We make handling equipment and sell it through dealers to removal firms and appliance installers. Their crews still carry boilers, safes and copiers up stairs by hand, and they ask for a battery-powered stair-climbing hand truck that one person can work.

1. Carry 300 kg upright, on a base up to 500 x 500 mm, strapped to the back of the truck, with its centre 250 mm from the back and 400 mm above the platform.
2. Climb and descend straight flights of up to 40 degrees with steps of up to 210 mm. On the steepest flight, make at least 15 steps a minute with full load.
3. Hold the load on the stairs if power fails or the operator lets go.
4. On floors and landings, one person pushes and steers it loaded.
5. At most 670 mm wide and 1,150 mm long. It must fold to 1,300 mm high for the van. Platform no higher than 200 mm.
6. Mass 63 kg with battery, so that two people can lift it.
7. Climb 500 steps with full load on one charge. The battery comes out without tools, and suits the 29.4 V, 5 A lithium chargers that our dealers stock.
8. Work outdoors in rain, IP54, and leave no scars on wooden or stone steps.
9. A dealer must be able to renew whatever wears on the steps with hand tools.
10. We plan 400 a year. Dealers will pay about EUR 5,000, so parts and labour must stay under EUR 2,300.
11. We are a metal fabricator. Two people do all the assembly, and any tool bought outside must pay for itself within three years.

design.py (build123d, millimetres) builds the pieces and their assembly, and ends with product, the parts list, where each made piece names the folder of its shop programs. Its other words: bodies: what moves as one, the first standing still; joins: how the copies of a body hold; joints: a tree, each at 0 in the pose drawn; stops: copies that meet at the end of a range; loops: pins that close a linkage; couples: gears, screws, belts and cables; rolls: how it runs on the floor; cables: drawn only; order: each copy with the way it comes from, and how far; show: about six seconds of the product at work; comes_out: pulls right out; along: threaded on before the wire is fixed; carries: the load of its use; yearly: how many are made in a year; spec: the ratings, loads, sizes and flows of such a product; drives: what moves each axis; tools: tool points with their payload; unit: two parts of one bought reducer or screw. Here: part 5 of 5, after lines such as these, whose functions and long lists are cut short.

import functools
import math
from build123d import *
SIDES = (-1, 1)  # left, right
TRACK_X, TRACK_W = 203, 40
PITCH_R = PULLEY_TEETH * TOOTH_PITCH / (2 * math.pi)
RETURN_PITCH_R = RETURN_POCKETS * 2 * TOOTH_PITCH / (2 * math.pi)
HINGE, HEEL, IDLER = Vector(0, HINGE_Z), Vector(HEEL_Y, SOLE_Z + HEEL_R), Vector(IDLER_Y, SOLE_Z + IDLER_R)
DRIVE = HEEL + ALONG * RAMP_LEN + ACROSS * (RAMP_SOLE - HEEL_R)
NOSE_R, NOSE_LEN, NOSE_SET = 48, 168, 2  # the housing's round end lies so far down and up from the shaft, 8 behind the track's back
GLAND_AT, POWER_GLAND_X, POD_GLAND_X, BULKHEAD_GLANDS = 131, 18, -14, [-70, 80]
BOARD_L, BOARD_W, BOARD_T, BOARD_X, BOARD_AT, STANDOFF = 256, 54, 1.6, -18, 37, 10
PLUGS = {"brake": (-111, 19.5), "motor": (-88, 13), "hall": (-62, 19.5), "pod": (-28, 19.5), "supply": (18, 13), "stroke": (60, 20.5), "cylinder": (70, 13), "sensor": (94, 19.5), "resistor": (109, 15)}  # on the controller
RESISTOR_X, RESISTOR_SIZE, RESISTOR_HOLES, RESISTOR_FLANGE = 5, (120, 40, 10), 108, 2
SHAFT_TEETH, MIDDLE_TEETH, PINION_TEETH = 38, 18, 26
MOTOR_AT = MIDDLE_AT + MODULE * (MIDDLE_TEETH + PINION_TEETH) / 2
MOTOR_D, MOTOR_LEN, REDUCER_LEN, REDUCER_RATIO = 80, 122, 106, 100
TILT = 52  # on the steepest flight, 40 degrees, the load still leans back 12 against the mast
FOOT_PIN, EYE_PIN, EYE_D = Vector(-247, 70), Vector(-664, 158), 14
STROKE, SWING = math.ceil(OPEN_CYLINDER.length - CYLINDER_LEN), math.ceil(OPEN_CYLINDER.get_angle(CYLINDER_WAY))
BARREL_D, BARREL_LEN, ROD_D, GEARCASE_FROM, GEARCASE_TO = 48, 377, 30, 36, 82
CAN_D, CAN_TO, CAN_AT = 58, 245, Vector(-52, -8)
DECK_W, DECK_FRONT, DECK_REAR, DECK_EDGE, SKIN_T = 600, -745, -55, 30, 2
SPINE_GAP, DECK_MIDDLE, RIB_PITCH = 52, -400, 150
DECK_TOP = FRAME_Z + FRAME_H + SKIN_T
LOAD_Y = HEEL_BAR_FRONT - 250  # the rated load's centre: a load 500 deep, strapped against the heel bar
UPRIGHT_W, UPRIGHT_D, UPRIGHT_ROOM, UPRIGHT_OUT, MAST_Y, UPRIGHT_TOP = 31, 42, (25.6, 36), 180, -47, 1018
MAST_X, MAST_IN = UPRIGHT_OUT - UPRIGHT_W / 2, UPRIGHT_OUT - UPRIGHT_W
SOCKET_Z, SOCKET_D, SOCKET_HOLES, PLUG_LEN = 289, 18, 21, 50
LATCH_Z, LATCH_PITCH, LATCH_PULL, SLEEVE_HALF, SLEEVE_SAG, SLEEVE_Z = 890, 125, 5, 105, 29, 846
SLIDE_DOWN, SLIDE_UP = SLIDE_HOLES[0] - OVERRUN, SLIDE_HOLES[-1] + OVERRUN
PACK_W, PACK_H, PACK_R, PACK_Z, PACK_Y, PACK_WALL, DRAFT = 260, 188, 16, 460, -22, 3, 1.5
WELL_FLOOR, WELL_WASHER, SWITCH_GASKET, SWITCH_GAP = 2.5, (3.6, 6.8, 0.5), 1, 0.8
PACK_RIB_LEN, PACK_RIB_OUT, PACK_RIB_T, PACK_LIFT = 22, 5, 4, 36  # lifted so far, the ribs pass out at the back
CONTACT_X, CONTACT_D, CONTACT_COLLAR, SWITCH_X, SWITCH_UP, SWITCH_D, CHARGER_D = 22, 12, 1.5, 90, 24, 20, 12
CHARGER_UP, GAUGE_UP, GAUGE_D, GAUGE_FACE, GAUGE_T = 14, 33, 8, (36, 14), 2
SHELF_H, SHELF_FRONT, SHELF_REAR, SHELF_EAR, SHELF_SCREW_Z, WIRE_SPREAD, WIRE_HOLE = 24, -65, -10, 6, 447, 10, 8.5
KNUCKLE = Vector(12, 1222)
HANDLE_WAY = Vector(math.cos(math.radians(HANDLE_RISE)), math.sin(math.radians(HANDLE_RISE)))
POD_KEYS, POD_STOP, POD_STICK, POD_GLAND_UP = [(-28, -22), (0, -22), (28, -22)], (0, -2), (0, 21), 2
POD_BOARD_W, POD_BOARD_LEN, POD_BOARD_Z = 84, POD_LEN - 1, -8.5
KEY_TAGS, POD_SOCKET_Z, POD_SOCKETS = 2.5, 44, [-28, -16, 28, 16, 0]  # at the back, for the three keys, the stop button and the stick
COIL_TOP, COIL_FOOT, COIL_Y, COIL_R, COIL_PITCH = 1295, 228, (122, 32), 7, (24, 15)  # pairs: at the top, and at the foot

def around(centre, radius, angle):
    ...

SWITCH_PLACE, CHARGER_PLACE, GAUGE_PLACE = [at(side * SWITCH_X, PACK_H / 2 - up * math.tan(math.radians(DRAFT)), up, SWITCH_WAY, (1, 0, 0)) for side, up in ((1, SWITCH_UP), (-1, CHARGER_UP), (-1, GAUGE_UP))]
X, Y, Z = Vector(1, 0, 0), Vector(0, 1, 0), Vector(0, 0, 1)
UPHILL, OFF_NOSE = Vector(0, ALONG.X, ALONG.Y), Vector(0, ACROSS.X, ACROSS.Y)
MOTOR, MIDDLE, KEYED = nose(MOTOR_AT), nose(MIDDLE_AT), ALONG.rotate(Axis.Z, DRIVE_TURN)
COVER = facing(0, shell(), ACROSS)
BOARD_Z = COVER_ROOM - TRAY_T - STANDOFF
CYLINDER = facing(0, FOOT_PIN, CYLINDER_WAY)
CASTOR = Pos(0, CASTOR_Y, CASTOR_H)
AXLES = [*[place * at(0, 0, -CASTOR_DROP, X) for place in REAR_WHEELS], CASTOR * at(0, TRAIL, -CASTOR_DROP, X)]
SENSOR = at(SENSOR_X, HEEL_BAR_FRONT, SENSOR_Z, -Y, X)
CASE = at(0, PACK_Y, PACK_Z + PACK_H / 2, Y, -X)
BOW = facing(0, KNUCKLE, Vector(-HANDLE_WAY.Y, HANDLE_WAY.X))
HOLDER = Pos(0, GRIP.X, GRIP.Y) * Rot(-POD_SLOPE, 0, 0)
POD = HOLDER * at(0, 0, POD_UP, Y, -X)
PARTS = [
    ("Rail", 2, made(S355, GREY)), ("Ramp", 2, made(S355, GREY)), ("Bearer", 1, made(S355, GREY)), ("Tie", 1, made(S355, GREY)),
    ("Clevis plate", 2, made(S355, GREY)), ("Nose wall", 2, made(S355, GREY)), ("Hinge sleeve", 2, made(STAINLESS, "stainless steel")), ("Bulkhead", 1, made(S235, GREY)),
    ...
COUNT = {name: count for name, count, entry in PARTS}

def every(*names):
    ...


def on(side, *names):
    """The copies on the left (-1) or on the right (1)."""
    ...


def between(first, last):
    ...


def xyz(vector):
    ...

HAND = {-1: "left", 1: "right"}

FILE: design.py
# ---------------------------------------------------------------- joins
def pairs(kind, *names):
    """Joins between two pieces, side by side; a single piece joins both sides."""
    sides = [[every(name) if COUNT[name] == 1 else on(side, name) for name in names] for side in SIDES]
    return [[a, b, kind] for a, b in dict.fromkeys((a, b) for first, second in sides for a in first for b in second)]


def one_to_one(kind, *names):
    return [[a, b, kind] for a, b in zip(*map(every, names))]


JOINS = [
    *[join for names in (("Rail", "Bearer"), ("Rail", "Tie"), ("Clevis plate", "Bearer"), ("Nose wall", "Rail"), ("Nose wall", "Bearer"), ("Nose wall", "Ramp"), ("Hinge sleeve", "Nose wall"),
                         ("Bulkhead", "Nose wall"), ("Cover ledge", "Nose wall"), ("Controller tray", "Cover ledge"), ("Nose post", "Nose wall"),
                         ("Idler fork", "Rail"), ("Rest pad", "Rail"), ("Deck rest", "Rest pad"), ("Hood side", "Hood top"), ("Hood cheek", "Hood top"),
                         ("Heel end", "Heel bar"), ("Side tube", "Heel bar"), ("Spine tube", "Heel bar"), ("Side tube", "Front tube"), ("Spine tube", "Front tube"),
                         ("Deck rib", "Side tube"), ("Deck rib", "Spine tube"), ("Eye boss", "Spine tube"), ("Mast stub", "Heel bar"), ("Hinge lug", "Heel bar")) for join in pairs("weld", *names)],
    *one_to_one("weld", "Tension boss", "Idler fork"), *one_to_one("weld", "Wheel pad", "Side tube"),
    *[[f"Wheel pad-{k}", "Heel bar-1", "weld"] for k in (1, 2)], *[["Wheel pad-3", tube, "weld"] for tube in every("Spine tube", "Front tube")],
    *pairs("crimp", "Rail nut", "Rail"), *pairs("crimp", "Ramp nut", "Ramp"), *pairs("crimp", "Guard nut", "Rail"), *pairs("crimp", "Sensor nut", "Heel bar"),
    *[[nut, tube, "crimp"] for side in SIDES for nut, tube in (*zip(on(side, "Hood nut"), on(side, "Rail", "Ramp")), *zip(on(side, "Guard foot nut"), every("Tie", "Bearer")))],
    *pairs("overmould", "Track", "Track cords"), *pairs("overmould", "Track", "Track facing"), *pairs("glue", "Cover seal", "Cover ledge"), *pairs("glue", "Vent filter", "Nose cover"),
    *pairs("crimp", "Lap nut", "Bulkhead"), *[[gasket, "Bulkhead-1", "glue"] for gasket in every("Upper gasket", "Lower gasket")],
    *pairs("glue", "Buffer", "Deck rest"), *one_to_one("press", "Hinge bush", "Hinge lug"),
    *pairs("press", "Heel bearing outer", "Heel roller"), *pairs("press", "Idler bearing outer", "Idler"),
    *pairs("press", "Needle bearing", "Middle gear"), *[[pin, "Motor mount-1", "press"] for pin in every("Gear pin", "Mount dowel")],
    *pairs("snap", "Wire bush", "Right upright"), *pairs("press", "Top cap", "Mast slide"), ["Grip-1", "Handle bow-1", "press"],
    *pairs("press", "Frame plug", "Front tube"), *pairs("press", "Bow plug", "Handle bow"),
    *[[plug, f"{HAND[side].title()} upright-1", "snap"] for side in SIDES for plug in on(side, "Hole plug")],
    *[[copy, "Battery case-1", "glue"] for copy in every("Large cell block", "Small cell block", "Protection board", "Charge gauge")], ["Battery seal-1", "Battery lid-1", "glue"],
    *[[copy, "Battery case-1", "snap"] for copy in every("Battery switch", "Charge socket")],
]


# ---------------------------------------------------------------- order of assembly
def put(copies, way=None, travel=0, **more):
    copies = [copies] if isinstance(copies, str) else copies
    return {"put": copies, **({"from": xyz(way), "travel": travel} if way else {}), **more}


def sideways(*steps, out=1):
    """(name, travel) in turn on both sides, each from outside, or with out = -1 from the middle."""
    return [put(on(side, name), X * (side * out), travel) for name, travel in steps for side in SIDES]


def faces(side, travel, *names):
    """The inner and the outer copy on one track, each from its own side."""
    return [put([on(side, name)[k] for name in names], X * (side * out), travel) for k, out in enumerate(SIDES)]


def group(name, *steps):
    return {"group": name, "steps": list(steps)}


def wheel_group(side, wheel, part):
    inner, outer = faces(side, 12, f"{part} bearing outer", f"{part} bearing inner")
    return group(f"{HAND[side]} {wheel.lower()}", put(on(side, wheel)), inner, put(on(side, f"{part} sleeve"), X * side, 45), outer)


def way_of(place):
    return Plane(place).z_dir


POD_WAY, POD_FACE = way_of(POD), way_of(HOLDER)
FORWARD, KEY_WAY = Vector(0, HANDLE_WAY.X, HANDLE_WAY.Y), Vector(0, KEYED.X, KEYED.Y)

ORDER = [
    # the clevis is welded to the bearer and reamed in line on its own, before the rails stand across its axis
    group("cylinder foot", put("Bearer-1"), put(every("Clevis plate"), Z, 40)), put("@cylinder foot"),
    *sideways(("Rail", 20)), put("Tie-1", Z, 30), *sideways(("Nose wall", 20), out=-1), *sideways(("Hinge sleeve", 20)),
    put(every("Ramp"), UPHILL, 260), put("Bulkhead-1", UPHILL, 230), *sideways(("Cover ledge", 10), out=-1), put("Controller tray-1", OFF_NOSE, 20), *sideways(("Nose post", 20)), put(every("Idler fork"), -Y, 40),
    *[step for side in SIDES for step in faces(side, 20, "Tension boss")], *sideways(("Rest pad", 20), ("Deck rest", 20)),
    put(every("Rail nut"), -Z, 12), put(every("Ramp nut"), -OFF_NOSE, 12), put(every("Guard foot nut"), Z, 12), *sideways(("Guard nut", 12), ("Hood nut", 12)),
    put(every("Lap nut")[:4], -OFF_NOSE, 15), put(every("Lap nut")[4:], OFF_NOSE, 15), put(every("Buffer"), Z, 10),
    *[step for side in SIDES for step in (wheel_group(side, "Idler", "Idler"), put(f"@{HAND[side]} idler", -Y, 90))],
    put(every("Rail strip"), -Z, 20), put(every("Strip screw")[:8], -Z, 20), put(every("Ramp strip"), -OFF_NOSE, 40), put(every("Strip screw")[8:], -OFF_NOSE, 20),
    put(every("Idler ring"), -Y, 60), *sideways(("Idler axle", 100)), *[step for name in ("Tension block", "Axle nut") for side in SIDES for step in faces(side, 25, name)], *sideways(("Grease nipple", 10), out=-1),
    put(every("Tension screw"), Y, 45),

    put("Bearing housing-1", X, 20), put(every("Housing screw")[:2] + every("Blanking screw"), -X, 20), put(every("Blanking nut"), X, 15),
    put(every("Gland")[1:], -UPHILL, 12), put(every("Gland nut")[1:], UPHILL, 230), put(["Power gland-1", "Gland-1"], OFF_NOSE, 15), put(["Power gland nut-1", "Gland nut-1"], -OFF_NOSE, 100),
    put("Brake resistor-1", UPHILL, 230), put(every("Resistor washer"), UPHILL, 230), put(every("Resistor screw"), UPHILL, 230),
    # the gears are built up on the bench with their motor, greased, and go into the nose from below as one unit
    group("gear motor", put(every("Reducer housing", "Reducer carrier", "Motor housing", "Motor stator", "Motor rotor")), put(every("Brake flange", "Brake body", "Brake disc"), -X, 25), put(every("Brake screw"), -X, 50),
          group("gear case", put("Motor mount-1"), put(every("Gear pin", "Mount dowel"), X, 50)), put("@gear case", X, 60),
          put("Pinion-1", X, 60), group("middle gear", put("Middle gear-1"), *sideways(("Needle bearing", 15))), put("@middle gear", X, 50),
          put(every("Pinion bearing outer", "Pinion bearing inner"), X, 15), put("Gear plate-1", X, 15), put(every("Reducer screw"), X, 75)),
    put("@gear motor", path=[xyz(X * -11), xyz(OFF_NOSE * -130)]), put(every("Housing screw")[2:], X, 20),
    put("Shaft gear-1", UPHILL, 100), group("shaft", put("Drive shaft-1"), put("Gear key-1", KEY_WAY, 10)), put("@shaft", -X, 480), put("Gear ring-1", X, 80),
    *[put(on(side, "Main bearing outer", "Main bearing inner"), X * side, 80) for side in SIDES], *sideways(("Pulley ring", 65)), put(every("Pulley key"), KEY_WAY, 10), *sideways(("Drive pulley", 60), ("Return wheel", 60)),
    # facing, cords and rubber come from the mould as one endless track, which is slid over its frame from the side, slack, with the idler drawn back and a cleat in a pocket of the return wheel
    *[put(every(name), in_place="threaded") for name in ("Track facing", "Track cords", "Track")], *sideways(("Nose plate", 15), ("Nose plate screw", 30), ("Shaft cap", 20), ("Cap screw", 35)),
    *[step for side in SIDES for step in (put(on(side, "Heel ring")[0], X * side, 60), wheel_group(side, "Heel roller", "Heel"), put(f"@{HAND[side]} heel roller", X * side, 60), put(on(side, "Heel ring")[1], X * side, 10))],
    # a setting pin through hinge plate and sleeve keeps their bores in line while the plate's screws are tightened
    *sideways(("Hinge plate", 20)), *sideways(("Hinge plate screw", 65), out=-1), *sideways(("Heel washer", 10), ("Heel bolt", 85)), *sideways(("Heel nut", 20), out=-1),

    # the controller is plugged up from below while the nose is open; the cover carries nothing electric
    group("controller", put("Controller board-1"), put(every("Standoff"), OFF_NOSE, 10), put(every("Board screw"), -OFF_NOSE, 20)),
    put("@controller", path=[xyz(-OFF_NOSE), xyz(UPHILL * 130)]), put(every("Standoff screw"), OFF_NOSE, 10), put(every("Cover seal"), in_place="wound"),
    put("Upper gasket-1", OFF_NOSE, 25), put("Lower gasket-1", -OFF_NOSE, 10),
    group("cover", put("Nose cover-1"), put("Vent filter-1", path=[xyz(OFF_NOSE * 5), xyz(UPHILL * -160)]), put(every("Vent washer"), -OFF_NOSE, 10), put(every("Filter screw"), -OFF_NOSE, 10),
          *[put(every(name), path=[xyz(OFF_NOSE * 10), xyz(UPHILL * -120)]) for name in ("Filter washer", "Filter nut")]),
    put("@cover", UPHILL, 230), put(every("Cover screw")[:4], -OFF_NOSE, 15), put(every("Tray washer"), OFF_NOSE, 10), put(every("Cover screw")[4:] + every("Tray screw"), OFF_NOSE, 15),
    *[step for side in SIDES for step in (group(f"{HAND[side]} hood", put(on(side, "Hood top")), put(on(side, "Hood side"), X * side, 10), put(on(side, "Hood cheek"), X * -side, 10)),
                                          put(f"@{HAND[side]} hood", OFF_NOSE, 170))],
    *sideways(("Hood screw", 12)), put(every("Left track guard", "Right track guard"), Z, 100), *sideways(("Guard screw", 12)), put(every("Guard foot screw"), Z, 12),

    put(every("Cylinder gearcase", "Cylinder body", "Cylinder rod"), Z, 100), put("Foot pin-1", X, 60), put("Pin clip-1", Z, 20),
    # the spine is welded up and its bosses are drilled and reamed in line, before the side tubes stand across their axis
    group("deck", group("spine", put("Heel bar-1"), put(every("Spine tube"), -Y, 20), *sideways(("Eye boss", 45)), put("Wheel pad-3", -Z, 20)), put("@spine"),
          *sideways(("Heel end", 10)), put(every("Side tube"), -Y, 20), put("Front tube-1", -Y, 20), put(every("Deck rib"), Z, 40),
          put(every("Mast stub"), Z, 20), put(every("Wheel pad")[:2], -Z, 20), put(every("Hinge lug"), Y, 30), *sideways(("Vent screw", 12), ("Frame plug", 15)), put(every("Sensor nut"), -Y, 12),
          *[put(on(side, "Hinge bush")[k], X * (side * -out), 12) for side in SIDES for k, out in enumerate(SIDES)],
          *[put(on(side, "Wheel bracket", "Wheel tyre", "Wheel centre"), -Z, 20) for side in SIDES], put(every("Wheel bolt")[:8], -Z, 150), put("Tilt sensor-1", -Y, 20), put(every("Sensor screw"), -Y, 15)),
    put("@deck", path=[[0, -10, 0], [0, 0, 300]]), *sideways(("Hinge pin", 90)), put(every("Hinge clip"), Z, 80),
    put("Eye pin-1", X, 120), put("Pin clip-2", Z, 20), put("Deck skin-1", Z, 40), put(every("Skin screw"), Z, 15),
    put(every("Castor plate", "Castor fork", "Castor tyre", "Castor centre"), -Z, 130), put(every("Wheel bolt")[8:11], -Z, 150), put("Wheel bolt-12", path=[[0, 0, -25], [60, 0, 0], [0, -120, 0]]),

    group("lower mast", put("Left upright-1"), put(on(-1, "Corner bracket"), X, 20), put(on(-1, "Bracket screw"), X, 15), put(every("Rung"), Y, 40),
          put("Corner bracket-3", -Z, 20), put("Corner bracket-4", Z, 20), put(every("Rung screw")[::2], -Z, 15), put(every("Rung screw")[1::2], Z, 15),
          put("Right upright-1", X, 20), put(on(1, "Bracket screw"), -X, 15), put("Power socket-1", -X, 15), put(every("Socket screw"), -X, 40),
          group("shelf", put("Dock shelf-1"), put(every("Dock pin"), Z, 30), put(every("Dock nut"), -Z, 30)), put("@shelf", Y, 60), put(every("Wire bush"), path=[[-22, 0, 0], [0, 0, -30]]),
          group("guides", put("Dock bar-1"), put(every("Dock guide"), Y, 10), put(every("Bar screw"), -Y, 15), *[put(on(side, "Bar nut"), path=[[0, 8, 0], [side * 20, 0, 0]]) for side in SIDES]),
          put("@guides", Y, 60), *sideways(("Shelf screw", 45), ("Guide screw", 45)), *[put(on(side, "Shelf nut"), path=[[-side * 10, 0, 0], [0, 0, -30]]) for side in SIDES],
          *sideways(("Hole plug", 10))),
    put("@lower mast", Z, 80),
    *[put(on(side, "Foot washer")[2 * k:2 * k + 2], X * (side * out), 10) for side in SIDES for k, out in enumerate(SIDES)], *sideways(("Foot bolt", 50)), *sideways(("Foot nut", 20), out=-1),
    put(every("Foot set screw"), Y, 10), put("Power plug-1", -X, 15),
    *[step for side in SIDES for step in (group(f"{HAND[side]} slide", put(on(side, "Mast slide")), put(on(side, "Slide shoe"), -Z, 30), put(on(side, "Shoe screw", "Stop screw"), X * side, 15)),
                                          put(f"@{HAND[side]} slide", Z, 430))],
    put(every("Mast liner"), Z, 350), *sideways(("Liner screw", 10), out=-1), *[put(on(side, "Latch body", "Latch pin"), X * -side, 15) for side in SIDES],
    put("Top rung-1", Y, 40), *sideways(("Top rung screw", 40), ("Hook eye", 35)), put(every("Top cap"), Z, 30),
    *[step for side in SIDES for step in (group(f"{HAND[side]} cheek", put(on(side, "Handle cheek")), put(on(side, "Fixed locking plate"), X * side, 10), put(on(side, "Fixed plate screw"), X * -side, 15)),
                                          put(f"@{HAND[side]} cheek", X * side, 20))],
    *sideways(("Cheek bolt", 45)), *sideways(("Slide washer", 15), ("Slide nut", 15), out=-1), put("Spacer tube-1", Y, 50),
    group("beam", put("Strap beam-1"), put(every("Beam clamp"), -Y, 20), put(every("Beam screw"), Y, 40), *sideways(("Strap eye", 15))), put("@beam", Y, 50), *sideways(("Clamp screw", 15)),

    group("handle", put("Handle bow-1"), put("Grip-1", along="Handle bow-1"), put(every("Bow plug"), -FORWARD, 15),
          *[step for side in SIDES for step in (group(f"{HAND[side]} arm", put(f"{HAND[side].title()} handle arm-1"), put(on(side, "Turning locking plate"), X * -side, 10), put(on(side, "Turning plate screw"), X * side, 15)),
                                                put(f"@{HAND[side]} arm", X * -side, 30))],
          put(every("Arm bolt"), way_of(BOW), 50), put(every("Arm nut"), -way_of(BOW), 15)),
    put("@handle", FORWARD, 80), put("Tie rod-1", X, 450), *sideways(("Rod washer", 15)), put("Rod nut-1", X, 15), put("Clamp lever-1", -X, 15),
    group("pod", put("Pod case-1"), put(every("Pod key", "Stop button", "Thumb stick"), POD_FACE, 15), put("Pod board-1", POD_WAY, 105), put("Pod front-1", -POD_WAY, 10), put("Pod gland-1", -POD_WAY, 10),
          put("Pod back-1", POD_WAY, 10), *[put(on(side, name), POD_WAY * side, 25) for name in ("Pod bumper", "Pod screw") for side in SIDES],
          put("Pod holder-1", -POD_FACE, 15), put(every("Holder screw"), -POD_FACE, 12)),
    put("@pod", POD_FACE, 30), put(every("Pod strap"), -POD_FACE, 25), put(every("Strap screw"), -POD_FACE, 45),

    group("battery", put("Battery case-1"), *[put(every(*names), way_of(CASE * SWITCH_PLACE), 25) for names in (["Switch gasket"], ["Battery switch", "Charge gauge", "Charge socket"])],
          put(every("Large cell block", "Small cell block", "Protection board"), -Y, 60), put(every("Battery contact"), -Y, 15),
          group("lid", put("Battery lid-1"), put("Battery seal-1", Y, 10)), put("@lid", -Y, 30), put(every("Battery washer"), -Y, 40), put(every("Battery screw"), -Y, 40)),
    put("@battery", path=[[0, 0, PACK_LIFT], [0, 90, 0]]),
]


# ---------------------------------------------------------------- cables
def cable(d, finish, *runs):
    """runs: (body, frame, point, point, ...); the cable's direction at each point is taken from its neighbours."""
    stations = [(body, (frame * Pos(point)).position) for body, frame, *points in runs for point in points]
    legs = [b[1] - a[1] for a, b in zip(stations, stations[1:])]
    ways = [(before / before.length ** 2 + after / after.length ** 2).normalized() for before, after in zip(legs[:1] + legs, legs + legs[-1:])]
    return {"d": d, "finish": finish, "through": [[body, xyz(point), xyz(way)] for (body, point), way in zip(stations, ways)]}


def plug(name, across=0, side=0):
    """A lead's end in the cover's frame: it rises into its plug from the trough between shaft and motor. From one side, it first comes over the motor and turns in the trough."""
    x, y = BOARD_X + PLUGS[name][0], -BOARD_AT - PLUGS[name][1]
    turn = [*over_motor(x + side * PLUG_LOOP - across), (x + side * PLUG_LOOP / 2, -49, side * across - 18)] if side else []
    return [*turn, (x + across, -49, -4), (x + across, y + 1, 10), (x + across, y, BOARD_Z - 6)]


def over_motor(x):
    points = [around(Vector(NOSE_SET - MOTOR_AT, -NOSE_SET), MOTOR_D / 2 + 4.4, angle) for angle in (90, 60, 30, 0)]
    return [(x, point.X, point.Y) for point in points]


def coil():
    """The pod's coiled cable; it hangs from the pod to the nose, and its turns close up toward the bottom."""
    # Its turns are listed on the mast and tilt with it
    runs, turn, z = [], 0, COIL_TOP
    while z > COIL_FOOT:
        share = (COIL_TOP - z) / (COIL_TOP - COIL_FOOT)
        body = "handle" if share < 0.04 else "upper mast" if share < 0.3 else "tilt"
        middle = Vector(POD_GLAND_X * share, COIL_Y[0] + (COIL_Y[1] - COIL_Y[0]) * share ** 1.6, z)
        runs.append((body, WORLD, middle + Vector(COIL_R, 0).rotate(Axis.Z, -360 * turn)))
        turn, z = turn + 0.25, z - (COIL_PITCH[0] + (COIL_PITCH[1] - COIL_PITCH[0]) * share ** 3) / 4
    return runs


WORLD = Location()
RED_WIRE, BLACK_WIRE = "red rubber", "black rubber"
POLES = {-1: BLACK_WIRE, 1: RED_WIRE}
SLEEVE_R = (SLEEVE_HALF ** 2 + SLEEVE_SAG ** 2) / (2 * SLEEVE_SAG)
SLEEVE = [(x, MAST_Y, SLEEVE_Z + SLEEVE_R - math.sqrt(SLEEVE_R ** 2 - x ** 2)) for x in range(-SLEEVE_HALF, SLEEVE_HALF + 1, 35)]
GLAND_RUN, PLUG_LOOP = [(-GLAND_AT, up) for up in (NOSE_R + 28, NOSE_R + 15, NOSE_R - 10)], 28
BULKHEAD_RUN = [(-down, 0) for down in (NOSE_LEN + 24, NOSE_LEN + 12, NOSE_LEN - 9)]
POD_LEADS = [*[(x, z, 3) for x, z in (*POD_KEYS, POD_STOP)], (*POD_STICK, 4)]


def pod_lead(k, across=0):
    """From a key to its plug at the back of the board, with a loop just inside the case's open end."""
    (x, z, y), socket = POD_LEADS[k], POD_SOCKETS[k] + across / 2
    way = -1 if socket < 0 else 1
    run = [(socket + way * 2, -1, (z + POD_SOCKET_Z) / 2 + 3)] if z < 0 else []
    return [(x + across, y, z), (x + across + way * 2, -1, z + 5), *run, (socket + way * 5, 1, POD_SOCKET_Z - 9), (socket + way * 4, 9, POD_SOCKET_Z - 5), (socket, 7, POD_SOCKET_Z), (socket, POD_BOARD_Z + BOARD_T + 2, POD_SOCKET_Z)]


CABLES = [
    *[cable(3.5, POLES[side], ("battery", CASE, (side * 62, -35, -14), (side * 50, -35, -5), (side * 35, -35, 6))) for side in SIDES],
    cable(3.5, BLACK_WIRE, ("battery", CASE, (-62, 20, -16), (62, 20, -16))),
    *[cable(2.5, "white rubber", ("battery", CASE, (side * 62, 0, -14), (side * 50, 0, -5), (side * 35, 0, 6))) for side in SIDES],
    *[cable(3.5, POLES[side], ("battery", CASE, (side * CONTACT_X, -45, 7), (side * CONTACT_X, -58, 3), (side * CONTACT_X, -72, 0))) for side in SIDES],
    *[cable(1.5, POLES[side], ("battery", CASE, (SWITCH_X + 3.5 * side, 73 + SWITCH_GAP, SWITCH_UP), (82, 56 - 2 * side, 14), (60, 44 - 2 * side, 2), (35, 38 - 2 * side, 6))) for side in SIDES],
    *[cable(1.8, POLES[side], ("battery", CASE, (2.5 * side - SWITCH_X, 75, CHARGER_UP), (-80, 70 - 1.2 * side, 5), (-62, 69 - 1.2 * side, 0), (-42, 60 - 2 * side, 1), (2 * side - 28, 45, 6))) for side in SIDES],
    *[cable(1, POLES[side], ("battery", CASE, (1.5 * side - SWITCH_X, 83, GAUGE_UP), (-84, 77 - side, 28), (-72, 77 - side, 12), (-58, 76 - side, 2), (-30, 64 - side, 3), (side - 14, 45, 6))) for side in SIDES],
    *[cable(3.5, POLES[-side], ("tilt", WORLD, (side * CONTACT_X + 2, PACK_Y - 1.5, 442), (side * CONTACT_X + 40, MAST_Y + side * WIRE_SPREAD + 12, 444), (80, MAST_Y + side * WIRE_SPREAD + 2, SHELF_SCREW_Z),
                                *[(x, MAST_Y + side * y, z) for x, y, z in ((120, WIRE_SPREAD, SHELF_SCREW_Z), (152, WIRE_SPREAD, SHELF_SCREW_Z), (165, WIRE_SPREAD, 442), (171, WIRE_SPREAD, 428),
                                                                            (173, 5, 330), (172.5, 4, 301), (168, 4, 292), (MAST_IN + 10, 4, SOCKET_Z))])) for side in SIDES],
    cable(10, BLACK_WIRE, ("tilt", WORLD, (MAST_IN - 30, MAST_Y, SOCKET_Z), (MAST_IN - PLUG_LEN, MAST_Y, SOCKET_Z), (66, -37, 280), (32, -4, 252)),
          ("chassis", COVER, *[(POWER_GLAND_X, *point) for point in GLAND_RUN])),
    *[cable(3.5, POLES[side], ("chassis", COVER, (POWER_GLAND_X + 2 * side, -GLAND_AT, NOSE_R - 10), (POWER_GLAND_X + 10, 2 * side - GLAND_AT - 3, 27), (POWER_GLAND_X + 26 - 2 * side, -127, 30),
                                (POWER_GLAND_X + 25 - 3 * side, -113, 39), *plug("supply", 3.6 * side, 1))) for side in SIDES],
    *[cable(3, colour, ("chassis", COVER, (-60 - 5 * k, -63, -21), (-72 - 4 * k, -50, -30 + 3 * k), (-96 + 4 * k, -46, -24 + 4 * k), *plug("motor", 6.2 * k))) for k, colour in enumerate(("yellow rubber", "green rubber", "blue rubber"), -1)],
    cable(3.5, BLACK_WIRE, ("chassis", COVER, (-36, -59, -10), (-48, -44, -14), (-70, -40, -15), *plug("hall"))),
    *[cable(1.5, POLES[side], ("chassis", COVER, (-147 + side, -63, -15), (-145 + side, -52, -22), (-135 + side, -46, -18), *plug("brake", 1.2 * side))) for side in SIDES],
    *[cable(2.5, "white rubber", ("chassis", COVER, (RESISTOR_X + 48, 8 - NOSE_LEN, 8 + 4 * side), (RESISTOR_X + 56 + 2 * side, -150, 13), (63 + 2.5 * side, -133, 26), (63 + 2.5 * side, -116, 38),
                                 *plug("resistor", -2.5 * side, -1))) for side in SIDES],
    # the potentiometer's cores run in the sheath of the cylinder's lead, and leave it just before the plugs
    *[cable(d, colour, ("cylinder swing", CYLINDER, (CAN_AT.X, 12, GEARCASE_FROM), (CAN_AT.X - 1, 13, GEARCASE_FROM - 20)),
            ("chassis", WORLD, (-64, -199, 86), (BULKHEAD_GLANDS[0], -60, 82), (BULKHEAD_GLANDS[0], 10, 84)),
            ("chassis", COVER, *[(BULKHEAD_GLANDS[0], *point) for point in BULKHEAD_RUN], (-68, -146, 7), (-66, -133, 25), (-64, -117, 38), *over_motor(-63), (-50, -42, -24), (-10, -33, -33), (32, -40, -26), *end))
      for d, colour, end in ((6, BLACK_WIRE, plug("cylinder")), (2.5, "grey rubber", [(39, -46, -17), *plug("stroke")]))],
    cable(5, BLACK_WIRE, ("tilt", SENSOR, (-21, 0, 10), (-33, -2, 10), (-47, -20, 8)), ("chassis", WORLD, (BULKHEAD_GLANDS[1], -55, 105), (BULKHEAD_GLANDS[1], 5, 86)),
          ("chassis", COVER, *[(BULKHEAD_GLANDS[1], *point) for point in BULKHEAD_RUN], (84, -146, 7), (92, -133, 25), (100, -117, 38), *plug("sensor", side=1))),
    cable(4.5, BLACK_WIRE, ("handle", POD, (0, -3, -34), (0, POD_GLAND_UP, -46), (0, POD_GLAND_UP, -63), (0, -4, -78), (0, -20, -84), (0, -42, -75)), *coil(),
          ("chassis", COVER, *[(POD_GLAND_X, *point) for point in GLAND_RUN], (-22, -135, 27), (-37, -129, 29), (-36, -115, 38), *plug("pod", side=1))),
    *[cable(1, colour, ("handle", POD, *pod_lead(k, KEY_TAGS * (n - 1.5)))) for k in range(3) for n, colour in enumerate((BLACK_WIRE, RED_WIRE) * 2)],
    *[cable(1, POLES[side], ("handle", POD, *pod_lead(3, KEY_TAGS * side / 2))) for side in SIDES],
    cable(2.5, "grey rubber", ("handle", POD, *pod_lead(4))),
    cable(1.5, "steel", ("left latch", WORLD, (15 - MAST_IN, MAST_Y, LATCH_Z)), ("tilt", WORLD, *SLEEVE), ("right latch", WORLD, (MAST_IN - 15, MAST_Y, LATCH_Z))),  # pulls both latches
    cable(7, "#2a62d4 plastic", ("tilt", WORLD, *SLEEVE)),  # its sleeve
]


# ---------------------------------------------------------------- joints
def hinge(name, parent, point, axis=X, **more):
    point = point if point.Z else Vector(0, point.X, point.Y)
    return {"name": name, "type": "hinge", "on": parent, "moves": name, "at": xyz(point), "axis": xyz(axis), **more}


def slide(name, parent, point, axis, low, high, **more):
    return {"name": name, "type": "slide", "on": parent, "moves": name, "at": xyz(point), "axis": xyz(axis), "range": [low, high], **more}


TRACK_WHEELS = [("idler", IDLER, "Idler", ["Idler bearing outer"]), ("heel roller", HEEL, "Heel roller", ["Heel bearing outer"])]
CARRIER = [name for name in between("Heel bar", "Bar nut") if name not in ("Hinge pin", "Hinge clip", "Wheel tyre", "Wheel centre", "Castor fork", "Castor tyre", "Castor centre", "Latch pin")]
LATCHES_OUT = {f"{hand} latch": LATCH_PULL for hand in HAND.values()}

product = {
    "name": "Tracked stair-climbing hand truck, 300 kg",
    "yearly": 400,
    "pieces": {name: entry if "bought" in entry else {"folder": name.lower().replace(" ", "_"), **entry} for name, count, entry in PARTS},
    "bodies": {
        "chassis": every("Bearer"),
        "track drive": every("Drive shaft", "Pulley key", "Gear key", "Shaft gear", "Gear ring", "Drive pulley", "Pulley ring", "Main bearing inner", "Shaft cap", "Cap screw"),
        "middle gear": every("Middle gear", "Needle bearing"),
        "reducer output": every("Reducer carrier", "Pinion", "Pinion bearing inner"),
        "motor rotor": every("Motor rotor", "Brake disc"),
        **{f"{HAND[side]} {name}": on(side, wheel, *rings) for side in SIDES for name, point, wheel, rings in TRACK_WHEELS},
        **{f"{HAND[side]} return wheel": on(side, "Return wheel") for side in SIDES},
        "tilt": every(*CARRIER, "Eye pin") + ["Pin clip-2"],
        "cylinder swing": every("Cylinder gearcase", "Cylinder body"),
        "cylinder stroke": every("Cylinder rod"),
        **{f"{HAND[side]} wheel": on(side, "Wheel tyre", "Wheel centre") for side in SIDES},
        "castor swivel": every("Castor fork"),
        "castor wheel": every("Castor tyre", "Castor centre"),
        **{f"{HAND[side]} latch": on(side, "Latch pin") for side in SIDES},
        "battery": every(*between("Battery case", "Charge socket")),
        "upper mast": every(*between("Mast slide", "Fixed locking plate"), "Fixed plate screw"),
        "handle": every("Turning locking plate", *between("Turning plate screw", "Rod nut"), *between("Pod holder", "Thumb stick")),
        "clamp lever": every("Clamp lever"),
    },
    "joins": JOINS,
    "joints": [
        hinge("track drive", "chassis", DRIVE), hinge("middle gear", "chassis", MIDDLE), hinge("reducer output", "chassis", MOTOR), hinge("motor rotor", "chassis", MOTOR),
        *[hinge(f"{HAND[side]} {name}", "chassis", Vector(side * TRACK_X, point.X, point.Y)) for side in SIDES for name, point, wheel, rings in TRACK_WHEELS],
        *[hinge(f"{HAND[side]} return wheel", "chassis", Vector(side * TRACK_X, HINGE.X, HINGE.Y)) for side in SIDES],
        hinge("tilt", "chassis", HINGE, -X, range=[0, TILT]), hinge("cylinder swing", "chassis", FOOT_PIN, -X, range=[0, SWING]),
        slide("cylinder stroke", "cylinder swing", CYLINDER.position, way_of(CYLINDER), 0, STROKE - 1),
        *[hinge(f"{HAND[side]} wheel", "tilt", axle.position) for side, axle in zip(SIDES, AXLES)],
        hinge("castor swivel", "tilt", CASTOR.position, Z), hinge("castor wheel", "castor swivel", AXLES[2].position),
        *[slide(f"{HAND[side]} latch", "tilt", (side * MAST_IN, MAST_Y, LATCH_Z), X * -side, 0, LATCH_PULL, holds_by=on(side, "Latch body", "Latch pin")) for side in SIDES],
        slide("battery", "tilt", (0, PACK_Y, PACK_Z), Z, 0, PACK_LIFT - 6, lifts_off=True),  # lifted 36, it comes out backward through the guides' gates
        slide("upper mast", "tilt", (0, MAST_Y, UPRIGHT_TOP), Z, SLIDE_DOWN, SLIDE_UP, after=LATCHES_OUT, holds_by=["Latch pin-1", "Mast slide-1"]),
        # the strap beam slides along the uprights once its set screws are slack, and each idler 10 either way in its fork; neither is listed as a joint
        hinge("handle", "upper mast", KNUCKLE, range=[-105, 65], after={"clamp lever": 720}, holds_by=["Turning locking plate-1", "Fixed locking plate-1"]),
        {**hinge("clamp lever", "handle", KNUCKLE, -X, range=[0, 3300]), "type": "screw", "pitch": 1.25, "comes_out": True},
    ],
    "loops": [{"between": ["cylinder stroke", "tilt"], "at": [0, EYE_PIN.X, EYE_PIN.Y], "axis": [1, 0, 0]}],
    "stops": [{"joint": "tilt", "at": 0, "between": ["Side tube-1", "Buffer-1"]},
              {"joint": "upper mast", "at": SLIDE_DOWN, "between": ["Top rung-1", "Mast liner-1"]}, {"joint": "upper mast", "at": SLIDE_UP, "between": ["Stop screw-1", "Mast liner-1"]},
              *[{"joint": f"{HAND[side]} latch", "at": end, "between": on(side, "Latch pin", "Latch body")} for side in SIDES for end in (0, LATCH_PULL)]],
    "couples": [
        {"follows": "middle gear", "drive": "track drive", "ratio": -SHAFT_TEETH / MIDDLE_TEETH, "between": ["Middle gear-1", "Shaft gear-1"]},
        {"follows": "reducer output", "drive": "middle gear", "ratio": -MIDDLE_TEETH / PINION_TEETH, "between": ["Pinion-1", "Middle gear-1"]},
        {"follows": "motor rotor", "drive": "reducer output", "ratio": REDUCER_RATIO, "between": ["Motor rotor-1", "Reducer carrier-1"], "unit": True},
        *[{"follows": f"{HAND[side]} {name}", "drive": "track drive", "between": on(side, wheel, "Drive pulley"), "belt": on(side, "Track facing")[0]}
          for side in SIDES for name, point, wheel, rings in TRACK_WHEELS],
        # the return wheels roll on the rubber back of the same belt, whose facing runs on the pulleys
        *[{"follows": f"{HAND[side]} return wheel", "drive": "track drive", "between": on(side, "Return wheel", "Drive pulley"), "belt": on(side, "Track")[0], "crossed": True,
           "ratio": -PITCH_R / RETURN_PITCH_R} for side in SIDES],
    ],
    # 1.59 N m x 100 x 38 / 26 x 0.85 at 3000 rpm; the controller's limit of 31 A gives the peak.
    "drives": [{"joint": "track drive", "by": ["Motor stator-1", "Motor rotor-1"], "rated": 198, "peak": 243, "speed": 123, "brake": True},
               {"joint": "cylinder stroke", "by": ["Cylinder body-1", "Cylinder rod-1"], "rated": 12000, "peak": 15000, "speed": 10, "brake": True}],
    # The controller takes the chassis's slope from tilt sensor and stroke, lets the load lean back 12 degrees at most, and slows the tracks whenever the cylinder lags.
    # At the top edge it stops them at the balance point. The operator steadies the handle while the cylinder folds the tracks level, from 46 degrees in 14 seconds,
    # and the tracks creep back 180 in step with it, so that the edge stays under the load. On the level the tilt is held to 15 degrees; the loaded truck stands up to 41.
    "tools": [{"on": "Deck skin-1", "at": [0, LOAD_Y, DECK_TOP], "payload_kg": 300}],
    "carries": [{"on": ["Deck skin-1"], "newtons": 3000}],
    # These wheels carry it only while the deck is closed. As it opens, the tracks come down 21 and take over, wholly from 12 degrees on;
    "rolls": {"along": [0, 1, 0], "wheels": [["left wheel", "Wheel tyre-1"], ["right wheel", "Wheel tyre-2"], ["castor wheel", "Castor tyre-1"]]},
    # 24 V rail: 7S5P lithium pack, 17.5 Ah, through its 50 A fuse and protection board, which the rocker switches on; dock contacts, 4 mm2 wires in the right
    #   upright, socket and plug (two poles each way) and 2 x 4 mm2 lead to the controller's XT60; 20 A in a climb, 47 A at the most with both drives. The charge socket feeds the protection board,
    #   and the gauge on the pack's top hangs on its switched output.
    # 12 V rail, 0.5 A, for gate drivers, from a converter on the controller; 5 V rail, 0.12 A, for logic, pod and sensors, from a regulator behind it;
    #   what leaves the nose of it passes a resettable fuse of 0.2 A.
    # Track motor, 25 A rated and 31 A peak: three-phase bridge with a shunt of its own, MR60 plug (30 A, 60 A peak), three 2.5 mm2 leads; its Hall sensors: five-core lead to the processor.
    # Brake resistor, 5.4 A: low-side chopper on the controller, two leads. Above 30 V it burns up to 160 W; going down loaded the motor returns 130 W, which a full pack can't take.
    # Brake, 0.62 A: low-side switch on the controller, two leads; it closes without current. Its gate needs both the stop button's 12 V and a high output of the processor,
    #   so the loss of any rail, a reset or the watchdog shuts it.
    # Tilt cylinder, 15 A: H-bridge on the controller, 2 x 1.5 mm2 lead through the left gland of the bulkhead, with three more cores for its potentiometer; its end switches are inside it.
    # Tilt sensor: 5 V and analogue input, three-core lead through the right gland of the bulkhead.
    # Thumb stick and three keys: leads with plugs to the pod board, which sends them down the six-core coiled cable.
    # Lamps in the keys, 10 mA each from the pod board: fast speed, automatic mode, and power, which blinks under 20% of charge and counts out a fault.
    #   The sounder on the controller, behind the vents, calls both and the balance point; under 10% the controller finishes a flight but starts no other.
    # Stop button: break contact on two cores of that cable, in the feed of the gate drivers and of the brake's switch, so that it cuts both drives and drops the brake.
    "cables": CABLES,
    "order": ORDER,
    "show": [{"move": {"roll": 300}, "seconds": 1.2}, {"move": {"cylinder stroke": 160}, "seconds": 1.8}, {"move": {"track drive": -540}, "seconds": 2, "steady": True}, {"move": {"cylinder stroke": 0}, "seconds": 1.5}],
    # The battery has a cord in its tongued seam, sealed screws, switch, gauge and socket, and a drain underneath.
    "spec": {"size": [1110, DECK_W, None], "grams": 70000, "volts": 24, "watts": 750, "ip": 54,
             "loads": [{"on": "Deck skin-1", "newtons": 3000, "way": [0, 0, -1], "at": [0, DECK_MIDDLE, DECK_TOP]}]},
}
